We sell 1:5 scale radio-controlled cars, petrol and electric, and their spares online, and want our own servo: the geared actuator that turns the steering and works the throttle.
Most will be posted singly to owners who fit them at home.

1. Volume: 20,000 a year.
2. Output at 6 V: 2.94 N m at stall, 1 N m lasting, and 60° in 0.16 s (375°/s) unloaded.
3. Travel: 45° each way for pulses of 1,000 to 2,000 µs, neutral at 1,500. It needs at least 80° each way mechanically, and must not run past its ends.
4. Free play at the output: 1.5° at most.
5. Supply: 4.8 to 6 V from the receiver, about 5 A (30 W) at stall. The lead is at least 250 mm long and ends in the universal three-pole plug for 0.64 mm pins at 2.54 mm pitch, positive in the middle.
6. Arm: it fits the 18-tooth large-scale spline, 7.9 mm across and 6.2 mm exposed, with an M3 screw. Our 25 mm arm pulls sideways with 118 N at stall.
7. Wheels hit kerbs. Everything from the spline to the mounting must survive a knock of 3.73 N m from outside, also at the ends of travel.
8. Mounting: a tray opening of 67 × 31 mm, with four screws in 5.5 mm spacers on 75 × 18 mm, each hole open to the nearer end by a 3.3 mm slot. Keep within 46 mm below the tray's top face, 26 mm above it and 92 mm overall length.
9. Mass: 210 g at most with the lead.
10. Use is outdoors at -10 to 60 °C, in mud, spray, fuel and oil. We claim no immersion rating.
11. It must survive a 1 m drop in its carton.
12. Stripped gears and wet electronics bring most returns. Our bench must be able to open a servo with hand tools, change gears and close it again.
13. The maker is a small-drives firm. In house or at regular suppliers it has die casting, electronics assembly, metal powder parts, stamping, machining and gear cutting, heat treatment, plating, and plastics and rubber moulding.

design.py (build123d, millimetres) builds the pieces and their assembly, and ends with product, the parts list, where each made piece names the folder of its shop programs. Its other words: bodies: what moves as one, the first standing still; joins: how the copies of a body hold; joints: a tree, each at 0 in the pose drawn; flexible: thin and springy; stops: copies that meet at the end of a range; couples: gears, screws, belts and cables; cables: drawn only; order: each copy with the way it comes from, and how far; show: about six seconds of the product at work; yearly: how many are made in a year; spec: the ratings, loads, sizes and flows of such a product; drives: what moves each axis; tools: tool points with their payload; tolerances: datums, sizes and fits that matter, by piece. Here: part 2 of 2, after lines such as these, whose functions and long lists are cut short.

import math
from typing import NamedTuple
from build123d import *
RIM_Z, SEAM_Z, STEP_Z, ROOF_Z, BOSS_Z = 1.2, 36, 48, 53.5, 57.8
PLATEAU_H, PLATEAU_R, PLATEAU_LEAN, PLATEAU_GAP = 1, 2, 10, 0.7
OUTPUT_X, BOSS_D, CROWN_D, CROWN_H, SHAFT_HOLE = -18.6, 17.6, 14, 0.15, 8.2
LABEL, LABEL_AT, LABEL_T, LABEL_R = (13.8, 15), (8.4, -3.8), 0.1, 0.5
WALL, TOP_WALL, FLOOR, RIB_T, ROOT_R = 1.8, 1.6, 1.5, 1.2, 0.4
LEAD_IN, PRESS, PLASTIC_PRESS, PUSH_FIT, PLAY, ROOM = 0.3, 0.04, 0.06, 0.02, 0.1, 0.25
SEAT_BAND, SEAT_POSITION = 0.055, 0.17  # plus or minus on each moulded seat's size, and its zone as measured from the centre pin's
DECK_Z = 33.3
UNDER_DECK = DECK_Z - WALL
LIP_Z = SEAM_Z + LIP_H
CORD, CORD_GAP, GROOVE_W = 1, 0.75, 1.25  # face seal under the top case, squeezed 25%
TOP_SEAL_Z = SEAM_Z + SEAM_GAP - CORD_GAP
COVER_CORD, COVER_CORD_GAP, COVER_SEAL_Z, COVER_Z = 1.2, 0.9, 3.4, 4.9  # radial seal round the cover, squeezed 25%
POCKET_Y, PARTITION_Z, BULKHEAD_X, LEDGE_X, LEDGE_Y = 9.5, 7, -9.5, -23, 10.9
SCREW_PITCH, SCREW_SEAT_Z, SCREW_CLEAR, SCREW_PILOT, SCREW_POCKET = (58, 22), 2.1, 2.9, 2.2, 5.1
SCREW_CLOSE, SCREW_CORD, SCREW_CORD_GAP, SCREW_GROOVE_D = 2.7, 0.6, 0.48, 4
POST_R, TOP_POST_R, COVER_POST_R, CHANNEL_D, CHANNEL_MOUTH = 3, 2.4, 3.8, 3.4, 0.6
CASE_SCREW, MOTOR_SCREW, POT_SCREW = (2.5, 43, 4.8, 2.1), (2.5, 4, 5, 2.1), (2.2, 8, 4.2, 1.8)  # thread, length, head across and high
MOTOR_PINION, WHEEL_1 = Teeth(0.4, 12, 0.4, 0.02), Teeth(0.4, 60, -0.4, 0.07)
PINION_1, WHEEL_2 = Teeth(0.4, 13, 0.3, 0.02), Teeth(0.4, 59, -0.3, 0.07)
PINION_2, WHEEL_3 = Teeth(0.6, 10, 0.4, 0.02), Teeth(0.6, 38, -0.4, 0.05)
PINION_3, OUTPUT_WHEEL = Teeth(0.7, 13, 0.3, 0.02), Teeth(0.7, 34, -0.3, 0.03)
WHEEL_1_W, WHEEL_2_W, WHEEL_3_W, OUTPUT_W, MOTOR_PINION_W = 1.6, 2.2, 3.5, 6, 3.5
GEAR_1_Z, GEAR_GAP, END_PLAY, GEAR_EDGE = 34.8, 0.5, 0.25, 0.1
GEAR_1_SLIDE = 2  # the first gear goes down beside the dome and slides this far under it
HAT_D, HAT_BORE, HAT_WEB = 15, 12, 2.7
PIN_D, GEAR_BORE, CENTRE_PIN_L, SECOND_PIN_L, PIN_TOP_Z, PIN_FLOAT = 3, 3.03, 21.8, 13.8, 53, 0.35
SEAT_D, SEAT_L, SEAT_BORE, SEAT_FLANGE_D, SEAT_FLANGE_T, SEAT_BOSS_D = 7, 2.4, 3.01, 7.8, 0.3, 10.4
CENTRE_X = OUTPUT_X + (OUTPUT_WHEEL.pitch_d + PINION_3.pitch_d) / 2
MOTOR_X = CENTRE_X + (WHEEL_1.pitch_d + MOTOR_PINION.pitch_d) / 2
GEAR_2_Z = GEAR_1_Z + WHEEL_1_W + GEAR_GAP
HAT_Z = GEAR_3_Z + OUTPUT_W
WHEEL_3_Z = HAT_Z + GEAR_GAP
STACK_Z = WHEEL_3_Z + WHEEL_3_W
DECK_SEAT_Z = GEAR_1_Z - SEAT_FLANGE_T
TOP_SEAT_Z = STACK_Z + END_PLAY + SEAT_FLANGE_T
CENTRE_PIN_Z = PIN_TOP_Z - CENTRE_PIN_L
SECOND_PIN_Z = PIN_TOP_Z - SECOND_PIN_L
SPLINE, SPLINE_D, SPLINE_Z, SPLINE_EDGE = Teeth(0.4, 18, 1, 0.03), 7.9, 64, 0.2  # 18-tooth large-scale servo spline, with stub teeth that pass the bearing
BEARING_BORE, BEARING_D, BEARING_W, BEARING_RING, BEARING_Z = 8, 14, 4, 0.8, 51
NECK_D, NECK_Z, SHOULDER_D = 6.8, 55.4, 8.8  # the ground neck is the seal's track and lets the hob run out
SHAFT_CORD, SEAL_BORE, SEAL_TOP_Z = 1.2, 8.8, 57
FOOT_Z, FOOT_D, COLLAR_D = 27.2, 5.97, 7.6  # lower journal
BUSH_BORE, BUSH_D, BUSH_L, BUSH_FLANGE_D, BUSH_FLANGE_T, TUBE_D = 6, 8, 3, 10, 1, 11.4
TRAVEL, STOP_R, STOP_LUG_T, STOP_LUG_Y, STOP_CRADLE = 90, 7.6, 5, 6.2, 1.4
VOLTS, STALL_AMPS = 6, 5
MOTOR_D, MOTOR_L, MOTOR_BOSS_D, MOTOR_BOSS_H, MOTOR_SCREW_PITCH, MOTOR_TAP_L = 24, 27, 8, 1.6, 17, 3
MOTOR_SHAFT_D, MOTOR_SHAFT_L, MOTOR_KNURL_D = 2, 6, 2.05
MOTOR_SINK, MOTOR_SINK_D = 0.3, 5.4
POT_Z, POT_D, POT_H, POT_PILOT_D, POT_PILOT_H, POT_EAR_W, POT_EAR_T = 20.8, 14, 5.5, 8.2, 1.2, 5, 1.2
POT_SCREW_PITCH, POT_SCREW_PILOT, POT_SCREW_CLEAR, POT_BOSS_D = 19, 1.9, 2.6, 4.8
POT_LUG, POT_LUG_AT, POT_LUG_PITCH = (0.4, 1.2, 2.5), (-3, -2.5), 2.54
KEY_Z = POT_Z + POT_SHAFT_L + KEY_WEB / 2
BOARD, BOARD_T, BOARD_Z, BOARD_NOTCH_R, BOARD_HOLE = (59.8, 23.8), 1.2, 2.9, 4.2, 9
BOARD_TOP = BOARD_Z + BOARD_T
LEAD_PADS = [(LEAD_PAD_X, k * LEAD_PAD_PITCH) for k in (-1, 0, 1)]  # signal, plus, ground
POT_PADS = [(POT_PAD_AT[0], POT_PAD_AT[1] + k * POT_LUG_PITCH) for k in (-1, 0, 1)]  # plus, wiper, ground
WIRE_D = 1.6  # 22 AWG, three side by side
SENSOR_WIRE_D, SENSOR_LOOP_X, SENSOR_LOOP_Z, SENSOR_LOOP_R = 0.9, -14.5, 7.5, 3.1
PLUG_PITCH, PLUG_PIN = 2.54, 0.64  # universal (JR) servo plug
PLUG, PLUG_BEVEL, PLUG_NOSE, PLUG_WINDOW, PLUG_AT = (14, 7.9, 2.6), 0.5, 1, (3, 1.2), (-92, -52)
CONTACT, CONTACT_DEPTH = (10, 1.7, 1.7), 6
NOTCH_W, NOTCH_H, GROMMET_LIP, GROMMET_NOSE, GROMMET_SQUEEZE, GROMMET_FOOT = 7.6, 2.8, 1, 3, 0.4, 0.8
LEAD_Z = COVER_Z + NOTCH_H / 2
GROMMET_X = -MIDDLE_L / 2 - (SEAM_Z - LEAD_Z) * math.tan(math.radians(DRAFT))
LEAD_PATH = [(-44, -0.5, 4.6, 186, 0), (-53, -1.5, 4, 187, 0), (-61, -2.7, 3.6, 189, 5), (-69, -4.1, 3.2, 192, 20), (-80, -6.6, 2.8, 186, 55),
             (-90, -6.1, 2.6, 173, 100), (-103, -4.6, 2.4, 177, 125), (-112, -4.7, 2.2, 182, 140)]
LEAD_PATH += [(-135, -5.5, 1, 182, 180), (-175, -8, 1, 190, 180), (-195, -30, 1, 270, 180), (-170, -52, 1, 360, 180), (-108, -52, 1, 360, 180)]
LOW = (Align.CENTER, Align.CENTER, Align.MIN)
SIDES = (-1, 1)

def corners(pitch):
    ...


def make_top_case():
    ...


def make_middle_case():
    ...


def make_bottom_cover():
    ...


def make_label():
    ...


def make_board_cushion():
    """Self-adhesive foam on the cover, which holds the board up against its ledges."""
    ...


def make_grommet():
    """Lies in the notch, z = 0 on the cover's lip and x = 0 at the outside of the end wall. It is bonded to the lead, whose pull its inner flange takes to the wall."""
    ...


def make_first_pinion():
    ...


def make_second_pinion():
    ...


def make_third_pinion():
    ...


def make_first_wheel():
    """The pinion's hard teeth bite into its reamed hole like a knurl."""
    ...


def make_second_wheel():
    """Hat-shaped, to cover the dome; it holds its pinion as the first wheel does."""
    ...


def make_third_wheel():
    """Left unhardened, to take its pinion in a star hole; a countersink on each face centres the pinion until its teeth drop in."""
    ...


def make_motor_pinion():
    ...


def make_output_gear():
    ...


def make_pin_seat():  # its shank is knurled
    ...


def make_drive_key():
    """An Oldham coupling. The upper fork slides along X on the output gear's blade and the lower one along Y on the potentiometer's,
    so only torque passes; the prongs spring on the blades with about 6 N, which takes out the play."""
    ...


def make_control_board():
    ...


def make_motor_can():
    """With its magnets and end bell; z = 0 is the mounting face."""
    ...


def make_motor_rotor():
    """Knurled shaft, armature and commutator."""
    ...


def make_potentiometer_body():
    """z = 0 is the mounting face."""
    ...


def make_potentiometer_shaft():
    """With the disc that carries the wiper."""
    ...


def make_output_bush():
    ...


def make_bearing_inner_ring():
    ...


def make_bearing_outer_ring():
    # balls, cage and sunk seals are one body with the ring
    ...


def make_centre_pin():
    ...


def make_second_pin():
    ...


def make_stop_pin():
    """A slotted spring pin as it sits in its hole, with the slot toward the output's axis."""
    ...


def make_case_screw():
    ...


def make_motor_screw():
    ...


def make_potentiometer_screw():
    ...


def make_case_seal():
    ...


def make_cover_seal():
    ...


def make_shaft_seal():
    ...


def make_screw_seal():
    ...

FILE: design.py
def make_plug_housing():
    """x = 0 is the end that the wires enter; two bevels key the plug."""
    length, width, height = PLUG
    with BuildPart() as plug:
        with BuildSketch(Plane.YZ) as section:
            Rectangle(width, height)
            chamfer(section.vertices().group_by(Axis.Y)[-1], PLUG_BEVEL)
            with GridLocations(PLUG_PITCH, 0, 3, 1):
                Rectangle(PLUG_PIN + LEAD_IN, PLUG_PIN + LEAD_IN, mode=Mode.SUBTRACT)
        extrude(amount=length)
        with BuildSketch(Plane.YZ):
            with GridLocations(PLUG_PITCH, 0, 3, 1):
                Rectangle(*CONTACT[1:])
        extrude(amount=length - PLUG_NOSE, mode=Mode.SUBTRACT)
        with Locations((length - PLUG_NOSE - PLUG_WINDOW[0], 0, 0)), GridLocations(0, PLUG_PITCH, 1, 3):
            Box(*PLUG_WINDOW, height, align=LOW, mode=Mode.SUBTRACT)
    return plug.part


def make_plug_contact():
    """A crimp socket; x = 0 is its wire end."""
    with BuildPart() as contact:
        Box(*CONTACT, align=(Align.MIN, Align.CENTER, Align.CENTER))
        with Locations((CONTACT[0], 0, 0)):
            Box(CONTACT_DEPTH, PLUG_PIN, PLUG_PIN, align=(Align.MAX, Align.CENTER, Align.CENTER), mode=Mode.SUBTRACT)
    return contact.part


# ---------------------------------------------------------------- assembly
def meshed(wheel_turn, wheel_teeth, pinion_teeth, toward):
    """The turn that puts a pinion into mesh with its wheel, from which it lies in the direction toward."""
    return toward + 180 + (180 - (wheel_turn - toward) * wheel_teeth.count) / pinion_teeth.count


GEAR_2_TURN = meshed(0, WHEEL_3, PINION_2, 0)
GEAR_1_TURN = meshed(GEAR_2_TURN, WHEEL_2, PINION_1, 180)
ROTOR_TURN = meshed(GEAR_1_TURN, WHEEL_1, MOTOR_PINION, 0)
FLIP = (180, 0, 0)
PLUG_Z = PLUG[2] / 2
CONTACT_X = PLUG_AT[0] + PLUG[0] - PLUG_NOSE - CONTACT[0]

if __name__ == "__main__":
    seat, screw_seal, contact = make_pin_seat(), make_screw_seal(), make_plug_contact()
    case_screw, motor_screw, pot_screw = make_case_screw(), make_motor_screw(), make_potentiometer_screw()
    assembly = Compound(children=[
        Location() * make_middle_case(),  # Middle case-1
        Location() * make_top_case(),  # Top case-1
        Location() * make_bottom_cover(),  # Bottom cover-1
        Location((*LABEL_AT, ROOF_Z + PLATEAU_H)) * make_label(),  # Label-1
        Location((OUTPUT_X, 0, FOOT_Z)) * make_output_gear(),  # Output gear-1
        Location((OUTPUT_X - STOP_R, 0, GEAR_1_Z)) * make_stop_pin(),  # Stop pin-1
        Location((OUTPUT_X, 0, BEARING_Z)) * make_bearing_inner_ring(),  # Bearing inner ring-1
        Location((OUTPUT_X, 0, BEARING_Z)) * make_bearing_outer_ring(),  # Bearing outer ring-1
        Location((OUTPUT_X, 0, (NECK_Z + SEAL_TOP_Z) / 2)) * make_shaft_seal(),  # Shaft seal-1
        Location((OUTPUT_X, 0, DECK_Z)) * make_output_bush(),  # Output bush-1
        Location((OUTPUT_X, 0, KEY_Z)) * make_drive_key(),  # Drive key-1
        Location((OUTPUT_X, 0, POT_Z)) * make_potentiometer_body(),  # Potentiometer body-1
        Location((OUTPUT_X, 0, POT_Z)) * make_potentiometer_shaft(),  # Potentiometer shaft-1
        *[Location((OUTPUT_X, side * POT_SCREW_PITCH / 2, POT_Z - POT_EAR_T), FLIP) * pot_screw for side in SIDES],  # Potentiometer screw
        Location((CENTRE_X, 0, DECK_SEAT_Z)) * seat,  # Pin seat-1
        *[Location((x, 0, TOP_SEAT_Z), FLIP) * seat for x in (CENTRE_X, MOTOR_X)],  # Pin seat
        Location((CENTRE_X, 0, CENTRE_PIN_Z)) * make_centre_pin(),  # Centre pin-1
        Location((MOTOR_X, 0, SECOND_PIN_Z)) * make_second_pin(),  # Second pin-1
        Location((CENTRE_X, 0, GEAR_1_Z), (0, 0, GEAR_1_TURN)) * make_first_wheel(),  # First wheel-1
        Location((CENTRE_X, 0, GEAR_1_Z), (0, 0, GEAR_1_TURN)) * make_first_pinion(),  # First pinion-1
        Location((MOTOR_X, 0, GEAR_2_Z), (0, 0, GEAR_2_TURN)) * make_second_wheel(),  # Second wheel-1
        Location((MOTOR_X, 0, HAT_Z - HAT_WEB), (0, 0, GEAR_2_TURN)) * make_second_pinion(),  # Second pinion-1
        Location((CENTRE_X, 0, WHEEL_3_Z)) * make_third_wheel(),  # Third wheel-1
        Location((CENTRE_X, 0, STACK_Z), FLIP) * make_third_pinion(),  # Third pinion-1
        Location((MOTOR_X, 0, UNDER_DECK)) * make_motor_can(),  # Motor can-1
        Location((MOTOR_X, 0, UNDER_DECK)) * make_motor_rotor(),  # Motor rotor-1
        Location((MOTOR_X, 0, UNDER_DECK + MOTOR_SHAFT_L - MOTOR_PINION_W), (0, 0, ROTOR_TURN)) * make_motor_pinion(),  # Motor pinion-1
        *[Location((MOTOR_X, side * MOTOR_SCREW_PITCH / 2, DECK_Z - MOTOR_SINK)) * motor_screw for side in SIDES],  # Motor screw, thread lock
        Location((0, 0, BOARD_Z)) * make_control_board(),  # Control board-1
        Location((GROMMET_X, 0, COVER_Z)) * make_grommet(),  # Grommet-1
        Location(((LEDGE_X + BULKHEAD_X) / 2, 0, FLOOR)) * make_board_cushion(),  # Board cushion-1
        Location((0, 0, TOP_SEAL_Z + CORD_GAP / 2)) * make_case_seal(),  # Case seal-1
        Location((0, 0, (COVER_SEAL_Z + COVER_Z) / 2)) * make_cover_seal(),  # Cover seal-1
        *[Location((x, y, SCREW_SEAT_Z + SCREW_CORD_GAP / 2)) * screw_seal for x, y in corners(SCREW_PITCH)],  # Screw seal
        *[Location((x, y, SCREW_SEAT_Z), FLIP) * case_screw for x, y in corners(SCREW_PITCH)],  # Case screw
        Location((*PLUG_AT, PLUG_Z)) * make_plug_housing(),  # Plug housing-1
        *[Location((CONTACT_X, PLUG_AT[1] + k * PLUG_PITCH, PLUG_Z)) * contact for k in (-1, 0, 1)],  # Plug contact
    ])

UP, DOWN, AHEAD, BACK = [0, 0, 1], [0, 0, -1], [1, 0, 0], [-1, 0, 0]


def copies(name, count):
    return [f"{name}-{k + 1}" for k in range(count)]


def hinge(name, x, z):
    return {"name": name, "type": "hinge", "on": "case", "moves": name, "at": [x, 0, z], "axis": UP}


def mesh(follows, drive, wheel_teeth, pinion_teeth, between):
    return {"follows": follows, "drive": drive, "ratio": -wheel_teeth.count / pinion_teeth.count, "between": between}


def lead_wire(k, colour):
    """One wire of the flat lead, from its pad through the grommet and half a twist to its contact."""
    def beside(x, y, z, heading, twist):
        h, t = math.radians(heading), math.radians(twist)
        across = k * WIRE_D * math.cos(t)
        return ["case", [x + across * math.sin(h), y - across * math.cos(h), z - k * WIRE_D * math.sin(t)], [math.cos(h), math.sin(h), 0]]
    through = [["case", [*LEAD_PADS[k + 1], LEAD_Z - LEAD_IN], BACK],
               *[beside(x, 0, LEAD_Z, 180, 0) for x in (GROMMET_X + WALL + GROMMET_LIP, GROMMET_X - GROMMET_NOSE)],
               *[beside(*row) for row in LEAD_PATH],
               *[["case", [x, PLUG_AT[1] + k * PLUG_PITCH, PLUG_Z], AHEAD] for x in (PLUG_AT[0], CONTACT_X)]]
    return {"d": WIRE_D, "finish": f"{colour} plastic", "through": through}


def sensor_wire(k, colour):
    """From the board to a lug of the potentiometer, with a loop that lets the board be soldered outside the case."""
    (x0, y0), r = POT_PADS[k + 1], SENSOR_LOOP_R
    x1, y1, z1 = OUTPUT_X + POT_LUG_AT[0] + POT_LUG[0] / 2, POT_LUG_AT[1] + k * POT_LUG_PITCH, SENSOR_LOOP_Z + 2 * r
    way = [((x0, y0, BOARD_TOP), UP), ((x0 + SENSOR_LOOP_Z - BOARD_TOP, y0, SENSOR_LOOP_Z), AHEAD), ((SENSOR_LOOP_X, y0, SENSOR_LOOP_Z), AHEAD),
           ((SENSOR_LOOP_X + r, (y0 + y1) / 2, SENSOR_LOOP_Z + r), UP), ((SENSOR_LOOP_X, y1, z1), BACK), ((x1, y1, z1), BACK)]
    return {"d": SENSOR_WIRE_D, "finish": f"{colour} plastic", "through": [["case", list(at), heading] for at, heading in way]}


def case_tolerances(*seats):
    """A is where the two cases bear on each other. B is the centre pin's seat, from which the others are placed, and C the output's."""
    centre, *others = ({"at": [x, 0, z], "size": [-SEAT_BAND, SEAT_BAND]} for x, z in seats)
    return {"datums": [[SCREW_PITCH[0] / 2 - TOP_POST_R + LEAD_IN, SCREW_PITCH[1] / 2, LIP_Z], centre["at"], others[0]["at"]],
            "features": [centre, *[{**seat, "position": SEAT_POSITION} for seat in others]]}


MOTOR = "brushed DC motor 24 x 27, 6 V, 14100 rpm, stall 19 mN m at 5 A, knurled 2 mm shaft, with suppression capacitors"
POT = "rotary potentiometer 5k linear, 220 degrees, 3 mm shaft with two flats"
BALL_BEARING = "sealed ball bearing MR148-2RS 8x14x4"
SERVO_PLUG = "universal servo plug, 3 poles at 2.54 pitch, 3 A lasting and 5 A for seconds, with crimp sockets"
NYLON = {"material": "PA6-GF30", "finish": "#2b2b2e plastic"}
GEAR_STEEL = {"material": "case-hardening steel 16MnCr5", "finish": "steel"}
BRASS = {"material": "brass C360", "finish": "brass"}
NITRILE = {"material": "rubber NBR", "finish": "black rubber"}
HARD_STEEL = {"material": "bearing steel 100Cr6", "finish": "steel"}

product = {
    "name": "Large-scale RC servo",
    "yearly": 20000,
    "pieces": {
        "Top case": {"folder": "top_case", **NYLON},
        "Middle case": {"folder": "middle_case", **NYLON},
        "Bottom cover": {"folder": "bottom_cover", **NYLON},
        "Label": {"folder": "label", "material": "PET", "finish": "black plastic"},
        "Output gear": {"folder": "output_gear", **GEAR_STEEL, "finish": "blackened steel"},
        "First wheel": {"folder": "first_wheel", **BRASS},
        "First pinion": {"folder": "first_pinion", **GEAR_STEEL},
        "Second wheel": {"folder": "second_wheel", **BRASS},
        "Second pinion": {"folder": "second_pinion", **GEAR_STEEL},
        "Third wheel": {"folder": "third_wheel", "material": "alloy steel 42CrMo4", "finish": "steel"},
        "Third pinion": {"folder": "third_pinion", **GEAR_STEEL},
        "Motor pinion": {"folder": "motor_pinion", **BRASS},
        "Pin seat": {"folder": "pin_seat", **BRASS},
        "Drive key": {"folder": "drive_key", "material": "acetal (POM)", "finish": "white plastic", "flexible": True},
        "Board cushion": {"folder": "board_cushion", "material": "foam", "finish": "black foam"},
        "Grommet": {"folder": "grommet", **NITRILE},
        "Control board": {"folder": "control_board", "material": "FR4", "finish": "green plastic"},
        "Motor can": {"bought": MOTOR, "material": "steel", "finish": "zinc steel", "grams": 34,
                      "threads": [{"male": False, "d": MOTOR_SCREW[0], "pitch": 0.45, "from": [0, side * MOTOR_SCREW_PITCH / 2, 0], "to": [0, side * MOTOR_SCREW_PITCH / 2, -MOTOR_TAP_L]}
                                  for side in SIDES]},
        "Motor rotor": {"bought": MOTOR, "material": "steel", "finish": "copper", "grams": 14},
        "Potentiometer body": {"bought": POT, "material": "plastic", "finish": "#1f4f8f plastic", "grams": 3},
        "Potentiometer shaft": {"bought": POT, "material": "brass", "finish": "brass", "grams": 0.8},
        "Bearing inner ring": {"bought": BALL_BEARING, **HARD_STEEL, "grams": 0.6},
        "Bearing outer ring": {"bought": BALL_BEARING, **HARD_STEEL, "grams": 1.3},
        "Output bush": {"bought": "oil-filled sintered bronze flanged bush 6x8x4, flange 10x1", "material": "sintered bronze", "finish": "bronze", "grams": 0.8},
        "Centre pin": {"bought": "hardened pin, needle roller DIN 5402-3 3x21.8, sorted 0 to -0.002", **HARD_STEEL, "grams": 1.2},
        "Second pin": {"bought": "hardened pin, needle roller DIN 5402-3 3x13.8, sorted 0 to -0.002", **HARD_STEEL, "grams": 0.8},
        "Stop pin": {"bought": "slotted spring pin ISO 8752 4x10", "material": "spring steel", "finish": "blackened steel", "grams": 0.6},
        "Case screw": {"bought": "TAPPING 2.5x43"},
        "Potentiometer screw": {"bought": "TAPPING 2.2x8"},
        "Motor screw, thread lock": {"bought": "ISO7045 M2.5x4"},
        "Case seal": {"bought": "O-ring 55 x 1 NBR", **NITRILE, "grams": 0.17},
        "Cover seal": {"bought": "O-ring 54 x 1.2 NBR, 50 Shore", **NITRILE, "grams": 0.24},
        "Screw seal": {"bought": "O-ring 2.5 x 0.6 NBR", **NITRILE, "grams": 0.01},
        "Shaft seal": {"bought": "O-ring 6.5 x 1.2 NBR", **NITRILE, "grams": 0.04},
        "Plug housing": {"bought": SERVO_PLUG, "material": "PA6", "finish": "black plastic", "grams": 0.3},
        "Plug contact": {"bought": SERVO_PLUG, "material": "phosphor bronze", "finish": "gold", "grams": 0.1},
    },
    "bodies": {
        "case": ["Middle case-1"],
        "output": ["Output gear-1", "Stop pin-1", "Bearing inner ring-1", "Drive key-1", "Potentiometer shaft-1"],
        "gear 3": ["Third wheel-1", "Third pinion-1"],
        "gear 2": ["Second wheel-1", "Second pinion-1"],
        "gear 1": ["First wheel-1", "First pinion-1"],
        "rotor": ["Motor rotor-1", "Motor pinion-1"],
    },
    "joins": [
        ["First pinion-1", "First wheel-1", "press"], ["Second pinion-1", "Second wheel-1", "press"], ["Third pinion-1", "Third wheel-1", "press"],
        ["Motor pinion-1", "Motor rotor-1", "press"], ["Stop pin-1", "Output gear-1", "press"], ["Bearing inner ring-1", "Output gear-1", "press"],
        ["Drive key-1", "Output gear-1", "clamp"], ["Drive key-1", "Potentiometer shaft-1", "clamp"],
        ["Output bush-1", "Middle case-1", "press"], ["Second pin-1", "Middle case-1", "press"],
        ["Pin seat-1", "Middle case-1", "press"], ["Pin seat-2", "Top case-1", "press"], ["Pin seat-3", "Top case-1", "press"],
        ["Motor can-1", "Control board-1", "solder"], ["Label-1", "Top case-1", "glue"], ["Board cushion-1", "Bottom cover-1", "glue"],
    ],
    "joints": [
        {**hinge("output", OUTPUT_X, BEARING_Z), "range": [-TRAVEL, TRAVEL]},
        hinge("gear 3", CENTRE_X, WHEEL_3_Z), hinge("gear 2", MOTOR_X, HAT_Z), hinge("gear 1", CENTRE_X, GEAR_1_Z), hinge("rotor", MOTOR_X, UNDER_DECK),
    ],
    "stops": [{"joint": "output", "at": side * TRAVEL, "between": ["Stop pin-1", "Middle case-1"]} for side in SIDES],
    "couples": [
        mesh("gear 3", "output", OUTPUT_WHEEL, PINION_3, ["Third pinion-1", "Output gear-1"]),
        mesh("gear 2", "gear 3", WHEEL_3, PINION_2, ["Second pinion-1", "Third wheel-1"]),
        mesh("gear 1", "gear 2", WHEEL_2, PINION_1, ["First pinion-1", "Second wheel-1"]),
        mesh("rotor", "gear 1", WHEEL_1, MOTOR_PINION, ["Motor pinion-1", "First wheel-1"]),
    ],
    # 19 mN m x 226 x 0.69 for meshes, lead and bridge gives 30 kg cm at stall, a third of it lasting; 14100 rpm / 226 gives 60 degrees in 0.16 s
    "drives": [{"joint": "output", "by": ["Motor can-1", "Motor rotor-1"], "rated": 1.0, "peak": 2.94, "speed": 375, "brake": False}],
    "tools": [{"on": "Output gear-1", "at": [OUTPUT_X, 0, SPLINE_Z], "payload_kg": 12}],
    # Supply: 4.8 to 6 V from the receiver, 5 A at stall, by the red and brown wires to the board; the receiver's switch is the only stop.
    # Logic rail: 3.3 V, 10 mA, from the board's regulator, for the controller and the potentiometer.
    # Motor: four-MOSFET bridge on the board, into which its two tabs are soldered. There is no brake.
    # Motor heat: a thermistor beside the motor's end bell goes to the controller's converter. Holding 1 N m takes 1.2 A and leaves the winding at 120 C in air of 60 C;
    # sweeping against it without pause takes 1.6 A, and the controller then eases the drive once the thermistor reads 100 C.
    # Potentiometer: three sensor wires to the controller's converter. Command pulse: yellow wire, through a resistor to the controller's timer.
    # The controller's program must hold the angle, keep short of the stops, and ease off when hot, and to 3 A after 2 s of stall; it is not part of this design
    "cables": [lead_wire(-1, "#f5b800"), lead_wire(0, "#d81e28"), lead_wire(1, "#4a2a22"), sensor_wire(-1, "red"), sensor_wire(0, "white"), sensor_wire(1, "black")],
    # The sensor wires are soldered to the potentiometer, and the lead with its grommet to the board, on the bench; the wires' other ends before the board is seated.
    # Teeth and pins are greased, and the gap over the shaft seal is packed with grease; neither this nor the soldering has a step
    "order": [
        {"group": "motor", "steps": [{"put": ["Motor can-1", "Motor rotor-1"]}, {"put": ["Motor pinion-1"], "from": UP, "travel": 10}]},
        {"group": "sensor", "steps": [{"put": ["Potentiometer body-1", "Potentiometer shaft-1"]}, {"put": ["Drive key-1"], "from": UP, "travel": 10}]},
        {"group": "gear 1", "steps": [{"put": ["First wheel-1"]}, {"put": ["First pinion-1"], "from": UP, "travel": 10}]},
        {"group": "gear 2", "steps": [{"put": ["Second wheel-1"]}, {"put": ["Second pinion-1"], "from": UP, "travel": 10}]},
        {"group": "gear 3", "steps": [{"put": ["Third wheel-1"]}, {"put": ["Third pinion-1"], "from": DOWN, "travel": 10}]},
        {"group": "output", "steps": [{"put": ["Output gear-1"]}, {"put": ["Stop pin-1"], "from": DOWN, "travel": 20}]},
        {"group": "top", "steps": [{"put": ["Top case-1"]}, {"put": ["Pin seat-2", "Pin seat-3"], "from": DOWN, "travel": 25}]},
        {"group": "cover", "steps": [{"put": ["Bottom cover-1"]}, {"put": ["Cover seal-1", "Board cushion-1"], "from": UP, "travel": 10}]},
        {"put": ["Middle case-1"]},
        {"put": ["Pin seat-1", "Output bush-1", "Second pin-1"], "from": UP, "travel": 20},
        {"put": ["@sensor"], "from": DOWN, "travel": 40},
        {"put": copies("Potentiometer screw", 2), "from": DOWN, "travel": 40},
        {"put": ["@motor"], "from": DOWN, "travel": 45},
        {"put": copies("Motor screw, thread lock", 2), "from": UP, "travel": 20},
        {"put": ["Control board-1"], "from": DOWN, "travel": 20},
        {"put": ["Grommet-1"], "from": DOWN, "travel": 15},
        {"put": ["Plug housing-1", *copies("Plug contact", 3)], "from": UP, "travel": 10},
        {"put": ["@gear 1"], "path": [[-GEAR_1_SLIDE, 0, 0], [0, 0, 20]]},
        {"put": ["Centre pin-1"], "from": UP, "travel": 25},
        {"put": ["@gear 2"], "from": UP, "travel": 25},
        {"put": ["@output"], "from": UP, "travel": 30},
        {"put": ["@gear 3"], "from": UP, "travel": 30},
        # the bearing is pushed home by its inner ring, and the top case then slides over it and the pins by hand
        {"put": ["Bearing inner ring-1", "Bearing outer ring-1"], "from": UP, "travel": 20},
        {"put": ["Shaft seal-1"], "from": UP, "travel": 15},
        {"put": ["Case seal-1"], "from": UP, "travel": 35},
        {"put": ["@top"], "from": UP, "travel": 35},
        {"put": ["@cover"], "from": DOWN, "travel": 15},
        {"put": copies("Screw seal", 4), "from": DOWN, "travel": 10},
        {"put": copies("Case screw", 4), "from": DOWN, "travel": 50},
        {"put": ["Label-1"], "from": UP, "travel": 15},
    ],
    "show": [{"move": {"output": 45}, "seconds": 0.8}, {"move": {"output": -45}, "seconds": 1.2}, {"move": {"output": 85}, "seconds": 1.4},
             {"move": {"output": -85}, "seconds": 1.6}, {"move": {"output": 0}, "seconds": 1}],
    "spec": {"grams": 180, "size": [None, None, SPLINE_Z], "volts": VOLTS, "watts": VOLTS * STALL_AMPS, "use": "vehicle, outdoor", "celsius": [-10, 60],
             "mates": [["Output gear-1", "M3"]],
             # 3.73 N m is a knock from outside that teeth, stops and ears must survive, not a torque that the motor gives
             "loads": [{"joint": "output", "newton_metres": 3.73}, {"on": "Output gear-1", "newtons": 118, "way": [0, 1, 0], "at": [OUTPUT_X, 0, (BOSS_Z + SPLINE_Z) / 2]}]},
    # The moulds are cut steel-safe and trimmed after first shots. Every mesh has the centre pin on one side, so a centre distance strays by 0.085 at most;
    # with the play of its pins each mesh may close by 0.1, and opened as far as it goes it keeps a contact ratio of 1.1.
    "tolerances": {
        "Middle case": case_tolerances((CENTRE_X, DECK_SEAT_Z - SEAT_L / 2), (OUTPUT_X, DECK_Z - BUSH_L / 2), (MOTOR_X, SECOND_PIN_Z + PIN_D / 2), (MOTOR_X, DECK_Z - WALL / 2)),
        "Top case": case_tolerances((CENTRE_X, TOP_SEAT_Z + SEAT_L / 2), (OUTPUT_X, BEARING_Z + BEARING_W / 2), (MOTOR_X, TOP_SEAT_Z + SEAT_L / 2)),
    },
}
